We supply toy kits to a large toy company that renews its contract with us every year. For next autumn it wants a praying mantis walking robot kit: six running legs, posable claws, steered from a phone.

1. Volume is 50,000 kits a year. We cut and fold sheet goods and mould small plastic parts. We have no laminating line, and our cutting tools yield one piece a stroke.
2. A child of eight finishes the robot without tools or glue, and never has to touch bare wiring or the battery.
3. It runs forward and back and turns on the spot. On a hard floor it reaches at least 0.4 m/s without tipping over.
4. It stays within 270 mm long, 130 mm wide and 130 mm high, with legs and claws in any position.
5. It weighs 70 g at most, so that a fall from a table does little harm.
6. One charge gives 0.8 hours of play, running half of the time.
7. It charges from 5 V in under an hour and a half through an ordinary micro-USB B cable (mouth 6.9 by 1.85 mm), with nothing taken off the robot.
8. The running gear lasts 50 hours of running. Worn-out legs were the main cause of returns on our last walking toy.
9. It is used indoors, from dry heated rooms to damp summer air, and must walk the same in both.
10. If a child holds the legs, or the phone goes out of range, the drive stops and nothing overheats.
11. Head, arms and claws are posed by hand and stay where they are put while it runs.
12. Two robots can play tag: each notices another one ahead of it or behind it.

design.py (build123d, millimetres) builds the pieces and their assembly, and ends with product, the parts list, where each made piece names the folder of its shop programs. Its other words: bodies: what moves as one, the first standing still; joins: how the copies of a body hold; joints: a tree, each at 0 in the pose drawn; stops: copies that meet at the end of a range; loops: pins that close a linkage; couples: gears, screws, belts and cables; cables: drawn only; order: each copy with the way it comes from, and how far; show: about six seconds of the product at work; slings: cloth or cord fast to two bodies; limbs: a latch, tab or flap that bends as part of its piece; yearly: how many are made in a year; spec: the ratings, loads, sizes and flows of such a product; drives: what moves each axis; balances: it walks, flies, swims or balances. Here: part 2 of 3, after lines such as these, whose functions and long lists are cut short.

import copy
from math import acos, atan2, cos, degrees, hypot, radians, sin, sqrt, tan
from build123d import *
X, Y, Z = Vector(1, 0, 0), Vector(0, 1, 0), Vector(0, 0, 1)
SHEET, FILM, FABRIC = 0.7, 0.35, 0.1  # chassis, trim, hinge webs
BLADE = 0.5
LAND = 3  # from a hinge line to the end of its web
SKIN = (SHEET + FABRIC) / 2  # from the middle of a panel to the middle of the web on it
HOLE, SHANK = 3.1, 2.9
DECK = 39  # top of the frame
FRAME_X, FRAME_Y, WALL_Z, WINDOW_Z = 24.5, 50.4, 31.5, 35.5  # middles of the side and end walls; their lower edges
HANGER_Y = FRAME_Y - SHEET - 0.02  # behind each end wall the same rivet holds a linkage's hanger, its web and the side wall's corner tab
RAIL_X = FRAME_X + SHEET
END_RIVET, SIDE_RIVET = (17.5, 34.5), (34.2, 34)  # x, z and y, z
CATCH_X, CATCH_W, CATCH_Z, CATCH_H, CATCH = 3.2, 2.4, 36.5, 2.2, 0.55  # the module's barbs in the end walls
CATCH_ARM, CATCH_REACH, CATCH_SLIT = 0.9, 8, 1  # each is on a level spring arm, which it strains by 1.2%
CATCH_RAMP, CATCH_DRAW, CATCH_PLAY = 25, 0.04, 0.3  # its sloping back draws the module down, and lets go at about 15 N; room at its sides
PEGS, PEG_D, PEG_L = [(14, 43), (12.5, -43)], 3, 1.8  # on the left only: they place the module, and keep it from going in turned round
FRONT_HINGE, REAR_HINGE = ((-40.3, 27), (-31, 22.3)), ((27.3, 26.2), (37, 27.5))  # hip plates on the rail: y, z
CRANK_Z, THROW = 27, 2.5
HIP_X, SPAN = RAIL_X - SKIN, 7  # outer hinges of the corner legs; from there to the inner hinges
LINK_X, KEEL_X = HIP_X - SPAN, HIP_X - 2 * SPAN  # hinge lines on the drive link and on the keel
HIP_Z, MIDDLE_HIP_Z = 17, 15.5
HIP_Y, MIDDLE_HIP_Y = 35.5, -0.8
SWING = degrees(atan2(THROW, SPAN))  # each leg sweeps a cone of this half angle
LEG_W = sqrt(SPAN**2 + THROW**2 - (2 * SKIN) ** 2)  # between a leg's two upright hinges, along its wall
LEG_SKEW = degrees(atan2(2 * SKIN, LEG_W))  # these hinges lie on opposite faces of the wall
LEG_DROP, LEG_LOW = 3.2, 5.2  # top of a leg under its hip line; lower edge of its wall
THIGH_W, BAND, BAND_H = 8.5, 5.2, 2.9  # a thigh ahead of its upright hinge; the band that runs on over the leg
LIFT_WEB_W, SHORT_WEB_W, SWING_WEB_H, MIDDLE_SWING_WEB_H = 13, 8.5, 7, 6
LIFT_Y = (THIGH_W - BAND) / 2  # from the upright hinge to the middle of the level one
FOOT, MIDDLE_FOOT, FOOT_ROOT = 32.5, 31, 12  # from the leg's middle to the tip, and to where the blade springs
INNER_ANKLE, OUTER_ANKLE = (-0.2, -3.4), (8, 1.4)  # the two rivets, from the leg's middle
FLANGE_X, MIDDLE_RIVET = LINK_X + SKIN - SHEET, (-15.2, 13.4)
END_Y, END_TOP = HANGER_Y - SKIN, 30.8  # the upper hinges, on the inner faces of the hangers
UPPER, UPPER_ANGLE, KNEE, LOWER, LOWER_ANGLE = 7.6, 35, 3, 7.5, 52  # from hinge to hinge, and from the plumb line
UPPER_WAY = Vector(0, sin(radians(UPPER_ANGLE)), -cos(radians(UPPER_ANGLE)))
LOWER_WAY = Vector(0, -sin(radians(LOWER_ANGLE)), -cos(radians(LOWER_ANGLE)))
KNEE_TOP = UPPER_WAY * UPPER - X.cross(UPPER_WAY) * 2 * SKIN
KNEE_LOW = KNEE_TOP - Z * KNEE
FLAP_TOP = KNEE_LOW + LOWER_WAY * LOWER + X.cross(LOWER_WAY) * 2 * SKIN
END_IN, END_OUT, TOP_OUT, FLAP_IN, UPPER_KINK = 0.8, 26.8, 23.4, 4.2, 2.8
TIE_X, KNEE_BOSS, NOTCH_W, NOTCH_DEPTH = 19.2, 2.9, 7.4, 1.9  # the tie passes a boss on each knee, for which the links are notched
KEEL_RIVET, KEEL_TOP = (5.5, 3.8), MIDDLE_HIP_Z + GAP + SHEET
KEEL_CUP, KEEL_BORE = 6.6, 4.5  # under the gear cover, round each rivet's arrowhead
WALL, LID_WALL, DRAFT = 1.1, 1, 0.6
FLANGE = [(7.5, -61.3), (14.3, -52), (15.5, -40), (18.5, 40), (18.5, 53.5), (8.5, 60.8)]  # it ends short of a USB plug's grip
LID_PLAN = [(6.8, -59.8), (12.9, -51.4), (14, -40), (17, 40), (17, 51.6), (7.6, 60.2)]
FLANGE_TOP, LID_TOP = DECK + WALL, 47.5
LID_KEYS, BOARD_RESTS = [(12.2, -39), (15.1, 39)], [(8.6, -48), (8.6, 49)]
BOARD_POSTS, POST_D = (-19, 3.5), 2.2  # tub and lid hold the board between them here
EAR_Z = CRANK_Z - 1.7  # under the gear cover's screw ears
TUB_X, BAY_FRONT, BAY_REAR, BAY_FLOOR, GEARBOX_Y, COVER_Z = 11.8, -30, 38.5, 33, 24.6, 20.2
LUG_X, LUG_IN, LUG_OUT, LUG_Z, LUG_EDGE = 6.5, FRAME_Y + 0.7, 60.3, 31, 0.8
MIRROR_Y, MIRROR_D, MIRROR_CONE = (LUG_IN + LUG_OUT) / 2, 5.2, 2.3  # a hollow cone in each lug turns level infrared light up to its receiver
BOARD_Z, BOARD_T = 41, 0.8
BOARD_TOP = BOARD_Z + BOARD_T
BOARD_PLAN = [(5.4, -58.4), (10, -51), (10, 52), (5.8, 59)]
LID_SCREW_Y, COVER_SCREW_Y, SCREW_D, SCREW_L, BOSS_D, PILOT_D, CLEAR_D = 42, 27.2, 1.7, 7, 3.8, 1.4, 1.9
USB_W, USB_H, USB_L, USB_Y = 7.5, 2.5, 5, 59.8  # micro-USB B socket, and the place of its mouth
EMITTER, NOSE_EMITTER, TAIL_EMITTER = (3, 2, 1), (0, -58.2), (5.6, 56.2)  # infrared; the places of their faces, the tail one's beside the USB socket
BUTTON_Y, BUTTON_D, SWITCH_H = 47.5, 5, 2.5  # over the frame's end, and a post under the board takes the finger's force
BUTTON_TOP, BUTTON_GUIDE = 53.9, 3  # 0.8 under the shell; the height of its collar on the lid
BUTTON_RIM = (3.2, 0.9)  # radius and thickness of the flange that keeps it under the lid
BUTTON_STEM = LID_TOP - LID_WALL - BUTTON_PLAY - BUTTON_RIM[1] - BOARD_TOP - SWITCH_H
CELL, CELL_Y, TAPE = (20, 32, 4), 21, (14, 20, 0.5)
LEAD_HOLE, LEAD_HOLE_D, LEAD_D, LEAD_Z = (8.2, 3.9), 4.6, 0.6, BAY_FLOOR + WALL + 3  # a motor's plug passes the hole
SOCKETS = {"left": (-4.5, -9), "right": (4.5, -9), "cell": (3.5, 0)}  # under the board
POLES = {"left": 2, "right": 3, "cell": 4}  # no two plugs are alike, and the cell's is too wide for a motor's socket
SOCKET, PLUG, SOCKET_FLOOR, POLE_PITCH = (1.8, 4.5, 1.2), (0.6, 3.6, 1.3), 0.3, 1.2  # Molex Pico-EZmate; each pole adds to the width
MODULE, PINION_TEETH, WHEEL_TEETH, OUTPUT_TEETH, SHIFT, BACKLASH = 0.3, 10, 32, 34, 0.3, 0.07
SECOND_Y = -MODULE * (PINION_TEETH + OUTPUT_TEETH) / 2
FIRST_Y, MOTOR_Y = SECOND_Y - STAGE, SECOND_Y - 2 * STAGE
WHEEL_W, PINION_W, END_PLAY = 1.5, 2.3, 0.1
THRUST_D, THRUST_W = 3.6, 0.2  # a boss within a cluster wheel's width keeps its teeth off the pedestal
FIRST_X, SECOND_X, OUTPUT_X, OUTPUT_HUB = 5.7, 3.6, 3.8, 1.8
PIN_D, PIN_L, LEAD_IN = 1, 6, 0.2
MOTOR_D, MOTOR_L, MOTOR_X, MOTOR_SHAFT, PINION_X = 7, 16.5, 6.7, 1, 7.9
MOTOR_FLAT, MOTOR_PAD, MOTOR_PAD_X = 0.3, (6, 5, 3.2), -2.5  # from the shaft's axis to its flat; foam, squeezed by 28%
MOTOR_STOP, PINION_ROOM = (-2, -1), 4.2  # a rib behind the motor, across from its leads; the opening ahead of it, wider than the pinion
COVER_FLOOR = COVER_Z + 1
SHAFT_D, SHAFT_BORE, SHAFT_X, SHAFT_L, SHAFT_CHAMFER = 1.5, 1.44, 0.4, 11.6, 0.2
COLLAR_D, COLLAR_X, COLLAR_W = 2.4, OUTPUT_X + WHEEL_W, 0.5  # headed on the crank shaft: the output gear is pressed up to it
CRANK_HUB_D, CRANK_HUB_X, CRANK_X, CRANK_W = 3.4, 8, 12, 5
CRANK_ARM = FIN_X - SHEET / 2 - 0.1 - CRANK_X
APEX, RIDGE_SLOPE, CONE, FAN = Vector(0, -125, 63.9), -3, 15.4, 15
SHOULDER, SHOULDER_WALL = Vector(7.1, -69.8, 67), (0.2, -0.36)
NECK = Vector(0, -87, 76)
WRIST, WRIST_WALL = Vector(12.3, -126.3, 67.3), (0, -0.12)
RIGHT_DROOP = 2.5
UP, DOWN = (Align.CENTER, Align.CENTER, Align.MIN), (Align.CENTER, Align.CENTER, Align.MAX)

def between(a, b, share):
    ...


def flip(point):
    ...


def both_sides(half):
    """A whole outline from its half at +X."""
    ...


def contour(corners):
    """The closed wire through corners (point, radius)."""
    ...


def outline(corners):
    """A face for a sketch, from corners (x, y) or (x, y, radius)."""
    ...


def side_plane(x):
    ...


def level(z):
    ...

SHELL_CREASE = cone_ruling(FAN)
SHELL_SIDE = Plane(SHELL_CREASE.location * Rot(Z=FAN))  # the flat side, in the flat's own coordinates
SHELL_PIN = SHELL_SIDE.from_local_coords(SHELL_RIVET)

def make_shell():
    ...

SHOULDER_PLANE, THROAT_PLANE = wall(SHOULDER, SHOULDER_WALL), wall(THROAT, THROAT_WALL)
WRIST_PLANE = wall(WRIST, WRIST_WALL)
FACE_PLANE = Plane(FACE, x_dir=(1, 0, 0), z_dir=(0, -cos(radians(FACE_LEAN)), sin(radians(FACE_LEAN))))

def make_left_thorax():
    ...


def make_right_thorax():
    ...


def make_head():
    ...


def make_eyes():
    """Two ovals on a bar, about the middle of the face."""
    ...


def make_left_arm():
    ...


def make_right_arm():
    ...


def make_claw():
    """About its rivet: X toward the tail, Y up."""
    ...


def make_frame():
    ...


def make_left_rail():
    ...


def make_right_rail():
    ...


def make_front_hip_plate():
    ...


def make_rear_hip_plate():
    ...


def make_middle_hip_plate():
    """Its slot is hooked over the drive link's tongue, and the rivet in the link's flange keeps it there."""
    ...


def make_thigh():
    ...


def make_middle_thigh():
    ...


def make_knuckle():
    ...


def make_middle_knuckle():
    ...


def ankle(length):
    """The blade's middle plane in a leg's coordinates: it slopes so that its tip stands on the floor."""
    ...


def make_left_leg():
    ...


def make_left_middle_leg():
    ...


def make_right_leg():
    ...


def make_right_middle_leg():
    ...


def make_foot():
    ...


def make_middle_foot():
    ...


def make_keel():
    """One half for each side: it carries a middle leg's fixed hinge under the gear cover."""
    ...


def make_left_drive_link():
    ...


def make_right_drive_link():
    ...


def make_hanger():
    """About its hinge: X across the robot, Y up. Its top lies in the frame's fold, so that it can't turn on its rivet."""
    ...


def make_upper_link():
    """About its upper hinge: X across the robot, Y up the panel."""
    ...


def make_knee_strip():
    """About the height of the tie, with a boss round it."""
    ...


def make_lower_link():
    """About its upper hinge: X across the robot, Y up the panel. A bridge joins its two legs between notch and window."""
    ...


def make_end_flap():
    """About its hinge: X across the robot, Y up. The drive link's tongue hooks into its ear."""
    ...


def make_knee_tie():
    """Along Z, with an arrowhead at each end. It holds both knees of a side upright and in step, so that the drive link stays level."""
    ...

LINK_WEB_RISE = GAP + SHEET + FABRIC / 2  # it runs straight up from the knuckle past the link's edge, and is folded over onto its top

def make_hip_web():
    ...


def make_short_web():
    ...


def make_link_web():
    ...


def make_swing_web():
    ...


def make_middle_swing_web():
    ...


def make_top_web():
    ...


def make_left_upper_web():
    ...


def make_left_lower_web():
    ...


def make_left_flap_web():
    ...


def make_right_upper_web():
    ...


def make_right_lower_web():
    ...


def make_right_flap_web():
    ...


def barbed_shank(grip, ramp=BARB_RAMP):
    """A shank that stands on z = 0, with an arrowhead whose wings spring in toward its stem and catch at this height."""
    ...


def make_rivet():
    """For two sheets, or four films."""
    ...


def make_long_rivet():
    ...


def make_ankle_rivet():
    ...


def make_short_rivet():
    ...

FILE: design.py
# ======== Gearing, with its axes along Z


def gear_face(teeth, shift):
    """Involute teeth of 20 degrees, one of them on +X."""
    pitch, pressure = MODULE * teeth / 2, radians(20)
    base, root, tip = pitch * cos(pressure), pitch + MODULE * (shift - 1.25), pitch + MODULE * (shift + 0.95)
    half = (MODULE * (radians(90) + 2 * shift * tan(pressure)) - BACKLASH / 2) / (2 * pitch)

    def flank(radius, tooth, side):
        roll = acos(min(base / radius, 1))
        angle = radians(360 * tooth / teeth) + side * (half + tan(pressure) - pressure - tan(roll) + roll)
        return Vector(radius * cos(angle), radius * sin(angle))

    radii, edges = (root, (max(root, base) + tip) / 2, tip), []
    for k in range(teeth):
        rising, falling = ([flank(r, k, side) for r in radii] for side in (-1, 1))
        edges += [Edge.make_three_point_arc(*rising), Edge.make_line(rising[2], falling[2]),
                  Edge.make_three_point_arc(*falling[::-1]), Edge.make_line(falling[0], flank(root, k + 1, -1))]
    return Face(Wire(edges))


def bore(d, mouth, length):
    """A hole up from this height, with a lead-in at its mouth."""
    profile = [(0, mouth), (d / 2 + LEAD_IN / 2, mouth), (d / 2, mouth + LEAD_IN), (d / 2, mouth + length), (0, mouth + length)]
    return Solid.revolve(Plane.XZ * outline(profile), 360, Axis.Z)


def crank_bore():
    return bore(SHAFT_BORE, CRANK_HUB_X - CRANK_X - CRANK_ARM, CRANK_X - CRANK_HUB_X)


def output_bore():
    return Pos(Z=WHEEL_W) * Rot(X=180) * bore(SHAFT_BORE, 0, OUTPUT_HUB + WHEEL_W)


def motor_flat():
    """What the flat takes off the motor's shaft, about the pinion's inner face."""
    return Solid.make_box(MOTOR_SHAFT / 2, MOTOR_SHAFT, PINION_W - LEAD_IN, Plane((MOTOR_FLAT, -MOTOR_SHAFT / 2, LEAD_IN)))


def make_pinion():
    """The flat turns it. It is pressed on up to the flat's end, and the gearbox wall keeps it from coming off."""
    with BuildPart() as pinion:
        extrude(gear_face(PINION_TEETH, SHIFT), PINION_W)
        add(bore(MOTOR_SHAFT - 0.02, 0, PINION_W) - motor_flat(), mode=Mode.SUBTRACT)
    return pinion.part


def make_cluster_gear():
    with BuildPart() as gear:
        extrude(gear_face(PINION_TEETH, SHIFT), PINION_W)
        extrude(Pos(Z=PINION_W) * Rot(Z=180 / WHEEL_TEETH) * gear_face(WHEEL_TEETH, -SHIFT), WHEEL_W - THRUST_W)
        with BuildSketch(level(PINION_W + WHEEL_W)):
            Circle(THRUST_D / 2)
        extrude(amount=-THRUST_W)
        add(bore(PIN_D + 0.08, 0, PINION_W + WHEEL_W), mode=Mode.SUBTRACT)
    return gear.part


def make_output_gear():
    with BuildPart() as gear:
        extrude(Rot(Z=180 / OUTPUT_TEETH) * gear_face(OUTPUT_TEETH, -SHIFT), WHEEL_W)
        with BuildSketch():
            Circle(2)
        extrude(amount=-OUTPUT_HUB)
        add(output_bore(), mode=Mode.SUBTRACT)
    return gear.part


def make_crank_shaft():
    """Knurled where the output gear is pressed on up to the collar, and the crank up to the floor of its bore."""
    with BuildPart() as shaft:
        Cylinder(SHAFT_D / 2, SHAFT_L, align=UP)
        chamfer(shaft.edges().filter_by(GeomType.CIRCLE), SHAFT_CHAMFER)
        with Locations((0, 0, COLLAR_X - SHAFT_X)):
            Cylinder(COLLAR_D / 2, COLLAR_W, align=UP)
    return shaft.part


def make_crank():
    """About the outer face of its arm. The pin, on +X, snaps through the drive link's fin."""
    with BuildPart() as crank:
        with BuildSketch():
            SlotCenterPoint((THROW / 2, 0), (0, 0), CRANK_W)
        extrude(amount=-CRANK_ARM)
        with BuildSketch(level(-CRANK_ARM)):
            Circle(CRANK_HUB_D / 2)
        extrude(amount=CRANK_HUB_X - CRANK_X)
        add(crank_bore(), mode=Mode.SUBTRACT)
        add(Pos(THROW, 0) * barbed_shank(SHEET + 0.45, ramp=0))
    return crank.part


# ======== Module case, about the middle of the deck


def deck(z):
    return level(z - DECK)


def plan(half, inset=0.0, radius=1.5):
    face = outline([(*corner, radius) for corner in both_sides(half)])
    return Face(face.outer_wire().offset_2d(-inset)) if inset else face


def block(x0, x1, y0, y1, z0, z1, radius=0.3):
    """A block from z0 to z1, narrowing by the draft."""
    def section(z, less):
        left, right, front, rear = min(x0, x1) + less, max(x0, x1) - less, min(y0, y1) + less, max(y0, y1) - less
        return contour([(Vector(x, y, z - DECK), radius - less) for x, y in ((left, front), (right, front), (right, rear), (left, rear))])

    return Solid.make_loft([section(z0, 0), section(z1, abs(z1 - z0) * tan(radians(DRAFT)))], ruled=True)


def post(x, y, d, z0, z1):
    """A round post from z0 to z1, narrowing by the draft."""
    return Solid.make_cone(d / 2, d / 2 - abs(z1 - z0) * tan(radians(DRAFT)), abs(z1 - z0), Plane((x, y, z0 - DECK), z_dir=(0, 0, z1 - z0)))


def pairs(feature, x, y, *sizes):
    """A feature and its twin, half a turn round the module's middle."""
    return [feature(way * x, way * y, *sizes) for way in (1, -1)]


def pedestals(floor):
    """They stand on a floor and end in the plane of the axes. The right gear train is the left one turned round."""
    inside, length, grow = TUB_X - WALL + 0.3, PINION_W + WHEEL_W, abs(floor - CRANK_Z) * tan(radians(DRAFT)) / 2
    rows = [(x0, x1, y - 1.15, y + 1.15) for x, y in ((FIRST_X, FIRST_Y), (SECOND_X, SECOND_Y))
            for x0, x1 in ((x - END_PLAY - 1.9, x - END_PLAY), (x + length + END_PLAY, min(x + length + END_PLAY + 1.9, inside)))]
    rows += [(COLLAR_X + COLLAR_W + END_PLAY, 7.3, -1.4, 1.4)]
    rows += [(x, x + 1, 0.6 - GEARBOX_Y, MOTOR_Y + MOTOR_D / 2 + 0.7) for x in (MOTOR_X - MOTOR_L + 2.5, 1.4, MOTOR_X + 0.05)]
    rows += [(-inside, MOTOR_X - MOTOR_L - END_PLAY, *(MOTOR_Y + y for y in MOTOR_STOP))]
    middle = OUTPUT_X - OUTPUT_HUB - END_PLAY
    twins = [block(way * (x0 - grow), way * (x1 + grow), way * y0, way * y1, floor, CRANK_Z, 0.2) for x0, x1, y0, y1 in rows for way in (1, -1)]
    return [block(-middle, middle, -1.4, 1.4, floor, CRANK_Z, 0.2), *twins]


def on_axles(rows):
    """Cylinders from rows of y, diameter, x and length, each with its twin."""
    return [Solid.make_cylinder(d / 2, long, Plane((way * x, way * y, CRANK_Z - DECK), z_dir=(way, 0, 0))) for y, d, x, long in rows for way in (1, -1)]


def hub_seats():
    return on_axles([(0, CRANK_HUB_D + 0.15, CRANK_HUB_X, 5)])


def seats():
    """Half of each lies in the tub, half in the gear cover. Pins and motors are gripped; shafts and crank hubs run."""
    rows = [(y, PIN_D - 0.02, x + (PINION_W + WHEEL_W - PIN_L) / 2 - 0.05, PIN_L + 0.1) for x, y in ((FIRST_X, FIRST_Y), (SECOND_X, SECOND_Y))]
    rows += [(0, SHAFT_D + 0.1, 0, CRANK_HUB_X)]
    rows += [(MOTOR_Y, MOTOR_D - 0.04, MOTOR_X - MOTOR_L, MOTOR_L - 0.5), (MOTOR_Y, PINION_ROOM, MOTOR_X - 0.2, 1.4)]
    return [*on_axles(rows), *hub_seats()]


def pin_lead_ins():
    """The mouths of the pins' seats are chamfered."""
    half = [(0.38, -0.3), (PIN_D / 2 + 0.3, 0), (0.38, 0.3)]
    return [Solid.extrude(side_plane(way * (x + (PINION_W + WHEEL_W - PIN_L) / 2 - 0.05)) * Pos(way * y, CRANK_Z - DECK) * outline(both_sides(half)), X * way * (PIN_L + 0.1))
            for x, y in ((FIRST_X, FIRST_Y), (SECOND_X, SECOND_Y)) for way in (1, -1)]


def lug(way, inset, z0, z1):
    """Hangs outside an end wall, with an infrared receiver looking down into it."""
    def section(z, less):
        half = [(LUG_X - less, way * (LUG_IN + less), 1.5 - less), (LUG_X - less, way * (LUG_OUT - less), 5.6 - less)]
        return contour([(Vector(x, y, z - DECK), r) for x, y, r in both_sides(half)])

    return Solid.make_loft([section(z0, inset), section(z1, inset + (z0 - z1) * tan(radians(DRAFT)))], ruled=True)


def catch_tip():
    """Y and Z of the rear barb's tip. From there its back rises under the slot's upper edge."""
    return FRAME_Y + SHEET / 2 - CATCH, CATCH_Z + CATCH_DRAW - CATCH * tan(radians(CATCH_RAMP))


def catch_windows():
    """They free each lug's inner wall as a spring arm: one above it, one behind it and one at its end."""
    root, end, back = CATCH_X - CATCH_REACH, CATCH_X + CATCH_W / 2, LUG_IN + CATCH_ARM
    front, behind, beyond = catch_tip()[0] - 0.4, back + CATCH_SLIT, end + CATCH_SLIT
    rows = [(root, beyond, front, behind, catch_tip()[1]), (root, beyond, back, behind, LUG_Z), (end, beyond, front, behind, LUG_Z)]
    return [block(way * x0, way * x1, way * y0, way * y1, FLANGE_TOP, z) for x0, x1, y0, y1, z in rows for way in (1, -1)]


def lead_holes():
    return pairs(post, *LEAD_HOLE, LEAD_HOLE_D, BAY_FLOOR + WALL, BAY_FLOOR)


def lid_screw_holes():
    return pairs(post, 0, LID_SCREW_Y, CLEAR_D + 0.05, DECK, BOARD_Z)


def keel_posts(d, z0, z1):
    return [post(x, y, d, z0, z1) for x, y in both_sides([KEEL_RIVET, (KEEL_RIVET[0], -KEEL_RIVET[1])])]


def cover_holes():
    """For the keel's rivets and the cover's screws."""
    return [*keel_posts(HOLE + 0.02, KEEL_TOP, KEEL_TOP + SHEET), *pairs(post, 0, COVER_SCREW_Y, CLEAR_D + 0.05, EAR_Z, CRANK_Z - 0.6)]


def make_tub():
    """The clear base: a flange on the deck, a bay for the cell, the gearbox's upper half and a lug over each end wall."""
    inner, (tip, tip_z) = TUB_X - WALL, catch_tip()
    crest, heel = tip_z + (LUG_IN - tip) * tan(radians(CATCH_RAMP)), CATCH_Z - CATCH_H
    barb = [(tip, tip_z - 0.3), (tip, tip_z), (LUG_IN, crest), (LUG_IN + CATCH_ARM - 0.1, crest), (LUG_IN + CATCH_ARM - 0.1, heel), (LUG_IN + 0.1, heel)]
    with BuildPart() as tub:
        extrude(deck(DECK) * plan(FLANGE), WALL)
        add([lug(1, 0, DECK, LUG_Z), lug(-1, 0, DECK, LUG_Z)])
        fillet(tub.edges().group_by(Axis.Z)[0], LUG_EDGE)
        add(block(-TUB_X, TUB_X, BAY_FRONT, BAY_REAR, DECK, BAY_FLOOR, 2))
        add(block(0.07 - TUB_X, TUB_X - 0.07, -GEARBOX_Y, GEARBOX_Y, BAY_FLOOR + 0.5, CRANK_Z, 2))
        add(block(-inner, inner, BAY_FRONT + WALL, BAY_REAR - WALL, FLANGE_TOP, BAY_FLOOR + WALL, 1), mode=Mode.SUBTRACT)
        add(block(0.1 - inner, inner - 0.1, WALL - GEARBOX_Y, GEARBOX_Y - WALL, CRANK_Z, BAY_FLOOR, 1), mode=Mode.SUBTRACT)
        add([lug(way, WALL, FLANGE_TOP, LUG_Z + WALL) for way in (1, -1)], mode=Mode.SUBTRACT)
        # Infrared mirrors; spring arms with their barbs; pegs for the frame
        add(pairs(post, 0, MIRROR_Y, MIRROR_D, LUG_Z + WALL, LUG_Z + MIRROR_CONE + WALL))
        with Locations((0, MIRROR_Y, LUG_Z - DECK), (0, -MIRROR_Y, LUG_Z - DECK)):
            Cone(MIRROR_CONE, 0.1, MIRROR_CONE - 0.1, align=UP, mode=Mode.SUBTRACT)
        add(catch_windows(), mode=Mode.SUBTRACT)
        with BuildSketch(side_plane(CATCH_X), side_plane(-CATCH_X).rotated((0, 0, 180))):
            add(outline([(y, z - DECK) for y, z in barb]))
        extrude(amount=CATCH_W / 2 - 0.05, both=True)
        with Locations(*PEGS):
            Cylinder(PEG_D / 2, PEG_L - SHEET, align=DOWN)
            with Locations((0, 0, SHEET - PEG_L)):
                Cone(PEG_D / 2 - 0.4, PEG_D / 2, SHEET, align=DOWN)
        add([post(x, y, PEG_D - 1.8, FLANGE_TOP, DECK - SHEET) for x, y in PEGS], mode=Mode.SUBTRACT)
        # Screw bosses, tied to the gearbox by ribs; posts under the board and its switch; pegs for the lid
        add(pairs(post, 0, COVER_SCREW_Y, BOSS_D + 0.2, BAY_FLOOR, CRANK_Z - 0.6))
        add([block(-0.5, 0.5, way * (GEARBOX_Y - 0.5), way * (COVER_SCREW_Y - 1.2), BAY_FLOOR, CRANK_Z + 0.3, 0.2) for way in (1, -1)])
        add(pairs(post, 0, LID_SCREW_Y, BOSS_D + 0.3, FLANGE_TOP, BOARD_Z))
        add([post(x, y, 2, FLANGE_TOP, BOARD_Z) for x, y in both_sides(BOARD_RESTS)])
        add([*(post(0, y, POST_D, BAY_FLOOR + WALL, BOARD_Z) for y in BOARD_POSTS), post(0, BUTTON_Y, 3, FLANGE_TOP, BOARD_Z)])
        add([post(x, y, 1.4, FLANGE_TOP, FLANGE_TOP + 1.5) for x, y in both_sides(LID_KEYS)])
        add(pedestals(BAY_FLOOR))
        add(seats(), mode=Mode.SUBTRACT)
        add(pin_lead_ins(), mode=Mode.SUBTRACT)
        add(pairs(post, 0, COVER_SCREW_Y, PILOT_D + 0.05, CRANK_Z - 0.6, BAY_FLOOR), mode=Mode.SUBTRACT)
        add([*lid_screw_holes(), *lead_holes()], mode=Mode.SUBTRACT)
    return tub.part


def make_gear_cover():
    """The gearbox's lower half. Four cups below it take the keel's rivets, and are rebated for the keel's webs."""
    wide, inner, floor = TUB_X - 0.14, TUB_X - WALL - 0.1, COVER_FLOOR
    with BuildPart() as cover:
        add(block(-wide, wide, -GEARBOX_Y, GEARBOX_Y, CRANK_Z, COVER_Z, 2))
        add([block(-3, 3, way * (GEARBOX_Y - 3), way * (COVER_SCREW_Y + 3), CRANK_Z, EAR_Z, 2.4) for way in (1, -1)])
        add(keel_posts(KEEL_CUP, COVER_Z, KEEL_TOP))
        with Locations(*((way * KEEL_X, 0, KEEL_TOP - DECK) for way in (1, -1))):
            Box(2 * LAND + 0.2, 2 * LIFT_WEB_W, FABRIC, align=UP, mode=Mode.SUBTRACT)
        add(block(-inner, inner, WALL - GEARBOX_Y, GEARBOX_Y - WALL, CRANK_Z, floor, 1), mode=Mode.SUBTRACT)
        add(keel_posts(KEEL_BORE, floor, KEEL_TOP + SHEET), mode=Mode.SUBTRACT)
        add(pairs(post, 0, COVER_SCREW_Y, BOSS_D + 0.2, CRANK_Z, CRANK_Z - 0.6), mode=Mode.SUBTRACT)
        add(cover_holes(), mode=Mode.SUBTRACT)
        add(pedestals(floor))
        add(seats(), mode=Mode.SUBTRACT)
        add(pin_lead_ins(), mode=Mode.SUBTRACT)
    return cover.part


def button_hole():
    return post(0, BUTTON_Y, BUTTON_D + 0.4, LID_TOP - LID_WALL, LID_TOP + BUTTON_GUIDE)


def usb_notch():
    return block(-USB_W / 2 - 0.5, USB_W / 2 + 0.5, USB_Y - 2, USB_Y + 2, FLANGE_TOP, BOARD_TOP + USB_H + 0.5)


def make_lid():
    ceiling = LID_TOP - LID_WALL
    with BuildPart() as lid:
        extrude(deck(FLANGE_TOP) * plan(LID_PLAN, radius=2), LID_TOP - FLANGE_TOP, taper=1)
        fillet(lid.faces().sort_by(Axis.Z)[-1].edges(), 0.8)
        extrude(deck(FLANGE_TOP) * plan(LID_PLAN, LID_WALL, 2), ceiling - FLANGE_TOP, taper=1, mode=Mode.SUBTRACT)
        add(usb_notch(), mode=Mode.SUBTRACT)
        add(post(0, BUTTON_Y, BUTTON_D + 0.4 + 2 * LID_WALL, LID_TOP, LID_TOP + BUTTON_GUIDE))
        add([*pairs(post, 0, LID_SCREW_Y, BOSS_D + 0.1, ceiling, BOARD_TOP), *(post(0, y, POST_D, ceiling, BOARD_TOP) for y in BOARD_POSTS)])
        add([*pairs(post, 0, LID_SCREW_Y, PILOT_D + 0.05, BOARD_TOP, ceiling), button_hole()], mode=Mode.SUBTRACT)
    return lid.part

def make_button():
    """Stands on the switch and reaches up to the shell, through which it is pressed. It is cored from above."""
    shoulder, stem, top = BUTTON_STEM + BUTTON_RIM[1], BUTTON_STEM, BUTTON_TOP - BOARD_TOP - SWITCH_H
    core = [(BUTTON_D / 2 - 1, top), (BUTTON_D / 2 - 1.1, shoulder, 0.4), (0, shoulder)]
    with BuildPart() as button:
        with BuildSketch(Plane.XZ):
            add(outline([(0, 0), (1.2, 0), (1.3, stem), (BUTTON_RIM[0], stem), (BUTTON_RIM[0], shoulder), (BUTTON_D / 2, shoulder), (BUTTON_D / 2 - 0.1, top, 0.4), *core]))
        revolve()
    return button.part


def make_board():
    with BuildPart() as board:
        with BuildSketch():
            add(outline([(*corner, 1) for corner in both_sides(BOARD_PLAN)]))
            with Locations((0, LID_SCREW_Y), (0, -LID_SCREW_Y)):
                Circle(CLEAR_D / 2, mode=Mode.SUBTRACT)
        extrude(amount=BOARD_T)
    return board.part


def foam(size):
    with BuildPart() as pad:
        with BuildSketch():
            RectangleRounded(*size[:2], 1)
        extrude(amount=size[2])
    return pad.part


def make_cell_tape():
    return foam(TAPE)


def make_motor_pad():
    """Presses a motor into its cradle, so that it can't turn however the cradle comes out of the mould."""
    return foam(MOTOR_PAD)


# ======== Bought parts


def make_motor():
    """Its front face is at z = 0."""
    with BuildPart() as motor:
        with BuildSketch():
            Circle(MOTOR_D / 2)
        extrude(amount=-MOTOR_L)
        chamfer(motor.edges().filter_by(GeomType.CIRCLE), 0.3)
        Cylinder(1.4, 0.6, align=UP)
        with Locations((0, 0, -3)):
            Cylinder(MOTOR_SHAFT / 2 + 0.02, 4, align=UP, mode=Mode.SUBTRACT)
    return motor.part


def make_motor_shaft():
    with BuildPart() as shaft:
        with Locations((0, 0, -2.9)):
            Cylinder(MOTOR_SHAFT / 2, 2.9 + PINION_X + PINION_W - MOTOR_X, align=UP)
        add(Pos(Z=PINION_X - MOTOR_X) * motor_flat(), mode=Mode.SUBTRACT)
    return shaft.part


def make_gear_pin():
    with BuildPart() as pin:
        Cylinder(PIN_D / 2, PIN_L, align=UP)
        chamfer(pin.edges().filter_by(GeomType.CIRCLE), 0.1)
    return pin.part


def make_screw():
    with BuildPart() as screw:
        with BuildSketch(Plane.XZ):
            Polygon((0, -SCREW_L), (0.15, -SCREW_L), (SCREW_D / 2, 1.4 - SCREW_L), (SCREW_D / 2, 0), (1.6, 0), (1.6, 0.8), (1.1, 1.4), (0, 1.4), align=None)
        revolve()
        with BuildSketch(level(1.4)):
            Rectangle(1.7, 0.4)
            Rectangle(0.4, 1.7)
        extrude(amount=-0.7, mode=Mode.SUBTRACT)
    return screw.part


def make_cell():
    """A pouch of 20 x 30 with its protection circuit and thermistor on the front end."""
    with BuildPart() as cell:
        Box(*CELL, align=UP)
        fillet(cell.edges().filter_by(Axis.Y), 1.2)
    return cell.part


def make_usb_socket():
    """Micro-USB B, its mouth 6.9 x 1.85 at y = 0."""
    def shell(width, low, high):
        return outline(both_sides([(width / 2 - 0.9, low), (width / 2, low + 0.9), (width / 2, high, 0.3)]))

    with BuildPart() as socket:
        extrude(Plane.XZ * shell(USB_W, 0, USB_H), USB_L)
        extrude(Plane.XZ * shell(6.9, 0.33, 2.18), 3.6, mode=Mode.SUBTRACT)
        with Locations((0, -2.3, 1.6)):
            Box(5, 2.8, 0.6)
    return socket.part


def make_switch():
    with BuildPart() as switch:
        Box(4.2, 3.2, 1.8, align=UP)
        Cylinder(1.1, SWITCH_H, align=UP)
    return switch.part


def make_emitter():
    """Side-looking: it shines along Y from its face at y = 0."""
    with BuildPart() as emitter:
        Box(*EMITTER, align=(Align.CENTER, Align.MAX, Align.MIN))
    return emitter.part


def socket(poles):
    """Its key is the notch in the wall at +Y, through which the leads leave."""
    with BuildPart() as header:
        Box(SOCKET[0] + poles * POLE_PITCH, *SOCKET[1:], align=UP)
        with Locations((0, 0, SOCKET_FLOOR)):
            Box(PLUG[0] + poles * POLE_PITCH - 0.02, PLUG[1] - 0.02, PLUG[2], align=UP, mode=Mode.SUBTRACT)
        with Locations((0, PLUG[1] / 2, SOCKET_FLOOR)):
            Box(0.7, 1, PLUG[2], align=UP, mode=Mode.SUBTRACT)
    return header.part


def plug(poles):
    with BuildPart() as housing:
        Box(PLUG[0] + poles * POLE_PITCH, *PLUG[1:], align=UP)
        chamfer(housing.faces().sort_by(Axis.Z)[0].edges(), LEAD_IN)
        with Locations((0, PLUG[1] / 2, 0)):
            Box(0.6, 0.8, PLUG[2], align=UP)
    return housing.part


def make_left_socket():
    return socket(POLES["left"])


def make_right_socket():
    return socket(POLES["right"])


def make_cell_socket():
    return socket(POLES["cell"])


def make_left_plug():
    return plug(POLES["left"])


def make_right_plug():
    return plug(POLES["right"])


def make_cell_plug():
    return plug(POLES["cell"])


# ======== Where everything stands. Each list holds the left copies, then the right ones

SIDES, ENDS = {"left": 1, "right": -1}, {"front": -1, "rear": 1}


def place(origin, x_dir=X, z_dir=Z):
    return Plane(origin, x_dir=x_dir, z_dir=z_dir).location


def across(left, reverse):
    """The place on the right for a copy that is mirrored, or symmetric, along this axis of its own."""
    plane = Plane(left)
    return place(flip(plane.origin), flip(plane.x_dir) * (-1 if reverse == "X" else 1), flip(plane.z_dir) * (-1 if reverse == "Z" else 1))


def left_right(places, reverse):
    return [*places, *(across(p, reverse) for p in places)]


def turned_round(places):
    return [*places, *(Rot(Z=180) * p for p in places)]


def web_place(hinge, first, second):
    """A web on its hinge line, with its wings in these two directions."""
    return place(hinge, -first, second - first * second.dot(first))


def rivet_place(head, way):
    return Plane(head, z_dir=way).location


# Legs, as drawn with both crank pins pointing forward: outer hinge, turn about it, blade
LEGS = {
    "front": (Vector(HIP_X, -HIP_Y, HIP_Z), LEG_SKEW + SWING, FOOT),
    "rear": (Vector(HIP_X, HIP_Y, HIP_Z), LEG_SKEW + SWING, FOOT),
    "middle": (Vector(LINK_X, MIDDLE_HIP_Y - THROW, MIDDLE_HIP_Z), LEG_SKEW - SWING, MIDDLE_FOOT),
}
OUTER = {leg: hip for leg, (hip, _, _) in LEGS.items()}
LEG_AT = {leg: Pos(hip.X, hip.Y) * Rot(Z=turn) for leg, (hip, turn, _) in LEGS.items()}
INNER = {leg: (LEG_AT[leg] * Pos(-LEG_W, 2 * SKIN, OUTER[leg].Z)).position for leg in LEGS}
FOOT_AT = {leg: LEG_AT[leg] * ankle(length).location for leg, (_, _, length) in LEGS.items()}
OUTER_PANEL = {leg: place(OUTER[leg] + X * SKIN, Y, X) for leg in LEGS}
INNER_PANEL = {leg: place(INNER[leg] - X * SKIN, -Y, -X) for leg in LEGS}
RAIL_HINGES = {leg: [Vector(HIP_X, *end) for end in ends] for leg, ends in (("front", FRONT_HINGE), ("rear", REAR_HINGE))}


def swing_webs(leg):
    wall_way, height = Plane(LEG_AT[leg]).x_dir, (MIDDLE_SWING_WEB_H if leg == "middle" else SWING_WEB_H)
    down = Z * (LEG_DROP + 0.1 + height / 2)
    return [web_place(OUTER[leg] - down, -Y, -wall_way), web_place(INNER[leg] - down, Y, wall_way)]


def hip_web(leg):
    return place(OUTER[leg] - Y * LIFT_Y, Z, X)


def short_web(leg):
    """On a corner leg it joins the hip plate to the rail. On a middle leg it carries the thigh, ahead of the link's tongue."""
    if leg == "middle":
        return place(OUTER[leg] + Y * (SHORT_WEB_W / 2 + 0.3 - THIGH_W), Z, X)
    a, b = RAIL_HINGES[leg]
    return place(a + (b - a).normalized() * (SHORT_WEB_W / 2 + 0.5), X.cross(b - a), X)


def link_web(leg):
    return web_place(INNER[leg] + Y * LIFT_Y + Z * LINK_WEB_RISE, -Z, -X)


# End linkages: from the hanger in the frame down to the end flap. The two of a side are alike, with both knees pointing to the tail
TOP_AT = [Vector(0, way * END_Y, END_TOP) for way in ENDS.values()]
KNEE_AT = [top + KNEE_TOP - Z * KNEE / 2 + Y * SKIN for top in TOP_AT]
TIE_AT = place(between(*KNEE_AT, 0.5) + X * TIE_X, Z, Y)


def on_ends(hinge):
    return [Pos(top + hinge) for top in TOP_AT]


def end_panels(hinge, down, face):
    """A panel that runs down this way from a hinge, whose web is on its tail face (1) or its head face (-1)."""
    return left_right([place(top + hinge - X.cross(down) * face * SKIN, X, down.cross(X)) for top in TOP_AT], "Z")


SHOULDER_WAY, WRIST_WAY, SHELL_WAY = SHOULDER_PLANE.z_dir, WRIST_PLANE.z_dir, SHELL_SIDE.z_dir
LEFT_RIVETS = {
    **{f"{end} rail": rivet_place((RAIL_X + SHEET / 2, way * SIDE_RIVET[0], SIDE_RIVET[1]), -X) for end, way in ENDS.items()},
    **{f"{end} keel": place((KEEL_RIVET[0], way * KEEL_RIVET[1], KEEL_TOP - SHEET)) for end, way in ENDS.items()},
    "middle hip": place((FLANGE_X + 1.5 * SHEET, MIDDLE_RIVET[0] - THROW, MIDDLE_RIVET[1]), Y, -X),
    "shell": place(SHELL_PIN + SHELL_WAY * FILM / 2, SHELL_CREASE.y_dir, -SHELL_WAY),
}
RIVETS = {
    **{f"left {name}": at for name, at in LEFT_RIVETS.items()},
    **{f"right {name}": across(at, "Y") for name, at in LEFT_RIVETS.items()},
    "neck": rivet_place(NECK - X * 2 * FILM, X),
}
LONG_RIVETS = left_right([place((END_RIVET[0], way * (FRAME_Y + SHEET / 2), END_RIVET[1]), X, Y * -way) for way in ENDS.values()], "Y")
ANKLE_RIVETS = left_right([FOOT_AT[leg] * Pos(*at, -BLADE / 2 - under) for leg in LEGS for at, under in ((INNER_ANKLE, SHEET), (OUTER_ANKLE, 0))], "Y")
ARM_SET = {"left": Location(), "right": Pos(flip(SHOULDER)) * Location((0, 0, 0), -flip(SHOULDER_WAY), RIGHT_DROOP) * Pos(-flip(SHOULDER))}


def on_arms(places, reverse):
    return [*places, *(ARM_SET["right"] * across(p, reverse) for p in places)]


CLAWS = on_arms([place(WRIST, Y, WRIST_WAY)], "Z")
SHORT_RIVETS = on_arms([rivet_place(SHOULDER + SHOULDER_WAY * 2.5 * FILM, -SHOULDER_WAY), rivet_place(WRIST + WRIST_WAY * 1.5 * FILM, -WRIST_WAY)], "Y")


def on_axle(x, y):
    return place((x, y, CRANK_Z), Y, X)


CLUSTERS = turned_round([on_axle(FIRST_X, FIRST_Y), on_axle(SECOND_X, SECOND_Y)])
MOTORS = turned_round([on_axle(MOTOR_X, MOTOR_Y)])
CRANKS = left_right([place((CRANK_X + CRANK_ARM, 0, CRANK_Z), -Y, X)], "Y")
SOCKET_AT = {name: Pos(*at, BOARD_Z) * Rot(X=180) for name, at in SOCKETS.items()}
EMITTERS = [Pos(*NOSE_EMITTER, BOARD_TOP) * Rot(Z=180), Pos(*TAIL_EMITTER, BOARD_TOP)]
SCREWS = [Pos(0, way * y, z) * Rot(X=180) for y, z in ((COVER_SCREW_Y, EAR_Z), (LID_SCREW_Y, DECK)) for way in (1, -1)]
CORNER_LEGS = ("front", "rear")

if __name__ == "__main__":
    def copies(piece, places):
        return [at * piece for at in places]

    assembly = Compound(children=[
        Pos(Z=DECK) * make_frame(),  # Frame-1
        Pos(RAIL_X, 0, DECK) * make_left_rail(),  # Left rail-1
        Pos(-RAIL_X, 0, DECK) * make_right_rail(),  # Right rail-1
        *copies(make_keel(), turned_round([Pos(Z=KEEL_TOP - SHEET / 2)])),  # Keel
        Pos(0, -THROW, CRANK_Z) * make_left_drive_link(),  # Left drive link-1
        Pos(0, -THROW, CRANK_Z) * make_right_drive_link(),  # Right drive link-1
        *copies(make_hanger(), left_right([place((0, way * HANGER_Y, END_TOP), X, -Y) for way in ENDS.values()], "Z")),  # Hanger
        *copies(make_upper_link(), end_panels(Vector(), UPPER_WAY, 1)),  # Upper link
        *copies(make_knee_strip(), left_right([place(knee, X, -Y) for knee in KNEE_AT], "Z")),  # Knee strip
        *copies(make_lower_link(), end_panels(KNEE_LOW, LOWER_WAY, -1)),  # Lower link
        *copies(make_end_flap(), end_panels(FLAP_TOP, -Z, 1)),  # End flap
        *copies(make_knee_tie(), left_right([TIE_AT], "Y")),  # Knee tie
        *copies(make_front_hip_plate(), left_right([OUTER_PANEL["front"]], "Z")),  # Front hip plate
        *copies(make_rear_hip_plate(), left_right([OUTER_PANEL["rear"]], "Z")),  # Rear hip plate
        *copies(make_middle_hip_plate(), left_right([OUTER_PANEL["middle"]], "Z")),  # Middle hip plate
        *copies(make_thigh(), left_right([OUTER_PANEL[leg] for leg in CORNER_LEGS], "Z")),  # Thigh
        *copies(make_middle_thigh(), left_right([OUTER_PANEL["middle"]], "Z")),  # Middle thigh
        *copies(make_knuckle(), left_right([INNER_PANEL[leg] for leg in CORNER_LEGS], "Z")),  # Knuckle
        *copies(make_middle_knuckle(), left_right([INNER_PANEL["middle"]], "Z")),  # Middle knuckle
        *copies(make_left_leg(), [LEG_AT[leg] for leg in CORNER_LEGS]),  # Left leg
        *copies(make_right_leg(), [across(LEG_AT[leg], "X") for leg in CORNER_LEGS]),  # Right leg
        LEG_AT["middle"] * make_left_middle_leg(),  # Left middle leg-1
        across(LEG_AT["middle"], "X") * make_right_middle_leg(),  # Right middle leg-1
        *copies(make_foot(), left_right([FOOT_AT[leg] for leg in CORNER_LEGS], "Z")),  # Foot
        *copies(make_middle_foot(), left_right([FOOT_AT["middle"]], "Z")),  # Middle foot
        *copies(make_hip_web(), left_right([hip_web(leg) for leg in CORNER_LEGS], "Y")),  # Hip web
        *copies(make_short_web(), left_right([short_web(leg) for leg in LEGS], "Y")),  # Short web
        *copies(make_link_web(), left_right([link_web(leg) for leg in LEGS], "Y")),  # Link web
        *copies(make_swing_web(), left_right([at for leg in CORNER_LEGS for at in swing_webs(leg)], "Y")),  # Swing web
        *copies(make_middle_swing_web(), left_right(swing_webs("middle"), "Y")),  # Middle swing web
        *copies(make_top_web(), left_right([web_place(top + X * (END_IN + TOP_OUT - 0.4) / 2, Z, UPPER_WAY) for top in TOP_AT], "Y")),  # Top web
        *copies(make_left_upper_web(), on_ends(KNEE_TOP)),  # Left upper web
        *copies(make_right_upper_web(), on_ends(KNEE_TOP)),  # Right upper web
        *copies(make_left_lower_web(), on_ends(KNEE_LOW)),  # Left lower web
        *copies(make_right_lower_web(), on_ends(KNEE_LOW)),  # Right lower web
        *copies(make_left_flap_web(), on_ends(FLAP_TOP)),  # Left flap web
        *copies(make_right_flap_web(), on_ends(FLAP_TOP)),  # Right flap web
        *copies(make_rivet(), RIVETS.values()),  # Rivet
        *copies(make_long_rivet(), LONG_RIVETS),  # Long rivet
        *copies(make_ankle_rivet(), ANKLE_RIVETS),  # Ankle rivet
        *copies(make_short_rivet(), SHORT_RIVETS),  # Short rivet
        Pos(APEX) * make_shell(),  # Shell-1
        Pos(NECK) * make_left_thorax(),  # Left thorax-1
        Pos(NECK) * make_right_thorax(),  # Right thorax-1
        Pos(NECK) * make_head(),  # Head-1
        FACE_PLANE.offset(-FILM).location * make_eyes(),  # Eyes-1
        Pos(SHOULDER) * make_left_arm(),  # Left arm-1
        ARM_SET["right"] * Pos(flip(SHOULDER)) * make_right_arm(),  # Right arm-1
        *copies(make_claw(), [CLAWS[0], CLAWS[1] * Rot(Z=-RIGHT_DROOP)]),  # Claw
        Pos(Z=DECK) * make_tub(),  # Tub-1
        Pos(Z=DECK) * make_gear_cover(),  # Gear cover-1
        Pos(Z=DECK) * make_lid(),  # Lid-1
        Pos(0, BUTTON_Y, BOARD_TOP + SWITCH_H) * make_button(),  # Button-1
        *copies(make_screw(), SCREWS),  # Screw
        *copies(make_motor(), MOTORS),  # Motor
        *copies(make_motor_shaft(), MOTORS),  # Motor shaft
        *copies(make_motor_pad(), turned_round([Pos(MOTOR_PAD_X, MOTOR_Y, COVER_FLOOR)])),  # Motor pad
        *copies(make_pinion(), turned_round([on_axle(PINION_X, MOTOR_Y)])),  # Pinion
        *copies(make_cluster_gear(), CLUSTERS),  # Cluster gear
        *copies(make_gear_pin(), [at * Pos(Z=(PINION_W + WHEEL_W - PIN_L) / 2) for at in CLUSTERS]),  # Gear pin
        *copies(make_output_gear(), turned_round([on_axle(OUTPUT_X, 0)])),  # Output gear
        *copies(make_crank_shaft(), turned_round([on_axle(SHAFT_X, 0)])),  # Crank shaft
        *copies(make_crank(), CRANKS),  # Crank
        Pos(Z=BOARD_Z) * make_board(),  # Board-1
        Pos(0, USB_Y, BOARD_TOP) * make_usb_socket(),  # USB socket-1
        Pos(0, BUTTON_Y, BOARD_TOP) * make_switch(),  # Switch-1
        *copies(make_emitter(), EMITTERS),  # Emitter
        SOCKET_AT["left"] * make_left_socket(),  # Left socket-1
        SOCKET_AT["right"] * make_right_socket(),  # Right socket-1
        SOCKET_AT["cell"] * make_cell_socket(),  # Cell socket-1
        SOCKET_AT["left"] * Pos(Z=SOCKET_FLOOR) * make_left_plug(),  # Left plug-1
        SOCKET_AT["right"] * Pos(Z=SOCKET_FLOOR) * make_right_plug(),  # Right plug-1
        SOCKET_AT["cell"] * Pos(Z=SOCKET_FLOOR) * make_cell_plug(),  # Cell plug-1
        Pos(0, CELL_Y, BAY_FLOOR + WALL) * make_cell_tape(),  # Cell tape-1
        Pos(0, CELL_Y, BAY_FLOOR + WALL + TAPE[2]) * make_cell(),  # Cell-1
    ])


# ======== The product


def made(names, material, finish, **more):
    return {name: {"folder": name.lower().replace(" ", "_"), "material": material, "finish": finish, **more} for name in names}


def both(*names):
    return [f"{side} {name}" for name in names for side in ("Left", "Right")]


PIECES = {
    **made(["Frame", "Keel", "Hanger", "Upper link", "Knee strip", "Lower link", "End flap", "Front hip plate", "Rear hip plate", "Middle hip plate", "Thigh", "Middle thigh",
            "Foot", "Middle foot", *both("rail", "drive link", "leg", "middle leg")], "PET", "#26252b plastic"),
    **made(["Knuckle"], "PET", "#26252b plastic", folder="thigh"),
    **made(["Middle knuckle"], "PET", "#26252b plastic", folder="middle_thigh"),
    **made(["Hip web", "Short web", "Link web", "Swing web", "Middle swing web", "Top web", *both("upper web", "lower web", "flap web")], "fabric", "#1c1c20 plastic", flexible=True),
    **made(["Crank"], "PA6", "black plastic"),
    **made(["Rivet", "Long rivet", "Ankle rivet", "Short rivet"], "PA6", "black plastic", flexible=True),  # spring clips: heads and wings give
    **made(["Knee tie"], "PP", "black plastic", flexible=True),  # its wings give; it keeps its length in damp air, as the frame does
    **made(["Shell", *both("thorax"), "Head"], "PET", "#45ad45 plastic"),
    **made(both("arm"), "PET", "#62c04e plastic"),
    **made(["Eyes"], "PET", "#d79a55 plastic"),
    **made(["Claw"], "PET", "#9c3f40 plastic"),
    **made(["Tub", "Lid"], "ABS", "clear"),  # the clear grade, MABS
    **made(["Gear cover"], "ABS", "black plastic"),
    **made(["Button"], "ABS", "white plastic"),
    **made(["Cluster gear"], "acetal (POM)", "#2b2b2e plastic"),
    **made(["Pinion", "Output gear"], "PA6", "white plastic"),
    **made(["Crank shaft"], "stainless steel 304", "stainless steel"),
    **made(["Board"], "FR4", "green plastic"),
    **made(["Cell tape", "Motor pad"], "foam", "white plastic"),
    "Screw": {"bought": "TAPPING 1.7x7"},
    "Gear pin": {"bought": "ISO2338 1x6"},
    "Motor": {"bought": "coreless motor 7 x 16.5, 3.7 V, 40000 rpm, 0.45 mNm and 0.7 A stalled, shaft 1 with a flat", "material": "steel", "finish": "zinc steel", "grams": 2.8},
    "Motor shaft": {"bought": "coreless motor 7 x 16.5, 3.7 V, 40000 rpm, 0.45 mNm and 0.7 A stalled, shaft 1 with a flat", "material": "steel", "finish": "stainless steel", "grams": 0.04},
    "Cell": {"bought": "lithium polymer cell 402030, 3.7 V 200 mAh 10C, charge 2C, with protection circuit and 10k thermistor, three leads", "material": "aluminium", "finish": "aluminium", "grams": 4},
    "USB socket": {"bought": "micro-USB B socket 5 V 1 A", "material": "steel", "finish": "chrome", "grams": 0.25},
    "Switch": {"bought": "tact switch PTS810, 16 V 50 mA", "material": "steel", "finish": "zinc steel", "grams": 0.1},
    "Emitter": {"bought": "side-looking infrared emitter 940 nm, 3 x 2 x 1", "material": "FR4", "finish": "clear", "grams": 0.01},
    **{f"{name.title()} socket": {"bought": f"Molex Pico-EZmate header 78171-000{poles}, 2.5 A", "material": "PA6", "finish": "white plastic", "grams": 0.015 * poles} for name, poles in POLES.items()},
    **{f"{name.title()} plug": {"bought": f"Molex Pico-EZmate plug 78172-000{poles}, 2.5 A", "material": "PA6", "finish": "white plastic", "grams": 0.01 * poles} for name, poles in POLES.items()},
}


def rivet_name(where):
    return f"Rivet-{list(RIVETS).index(where) + 1}"


LID_SCREWS, COVER_SCREWS, PLUGS, SOCKET_COPIES = ["Screw-3", "Screw-4"], ["Screw-1", "Screw-2"], *([f"{name.title()} {piece}-1" for name in SOCKETS] for piece in ("plug", "socket"))
bodies = {"frame": ["Frame-1"], "head": ["Head-1", "Eyes-1"]}
joints, loops, couples, drives, cables, slings, limbs, stops = ([] for _ in range(8))
joins = [["Tub-1", "Frame-1", "snap"], ["Eyes-1", "Head-1", "snap"], ["Cell tape-1", "Tub-1", "glue"], ["Cell-1", "Cell tape-1", "glue"],
         *([rivet_name("neck"), part, "snap"] for part in (*both("thorax-1"), "Head-1")),
         *([part, "Board-1", "solder"] for part in ("USB socket-1", "Switch-1", "Emitter-1", "Emitter-2", *SOCKET_COPIES)), *([p, s, "press"] for p, s in zip(PLUGS, SOCKET_COPIES))]
steps = {"bonding": [], "trains": [], "linkages": [], "arms": []}


def put(names, way=None, travel=12):
    names = [names] if isinstance(names, str) else list(names)
    return {"put": names, "from": list(way), "travel": travel} if way else {"put": names}


def leads(route, name, colours):
    """Leads, by pole, into a plug. At each point they lie side by side (X) or one over the other (Z / 2)."""
    (x, y), middle = SOCKETS[name], (len(colours) - 1) / 2
    for k, (pole, colour) in enumerate(colours.items()):
        mouth = Vector(x + ((POLES[name] + 1) / 2 - pole) * POLE_PITCH, y - PLUG[1] / 2, BOARD_Z - SOCKET_FLOOR - PLUG[2] + 0.3)
        points = [*(Vector(p) + way * (middle - k) * POLE_PITCH for p, way in route), mouth - Vector(0, 1.6, 0.3), mouth]
        cables.append({"d": LEAD_D, "finish": f"{colour} plastic", "through": [["frame", p] for p in points]})
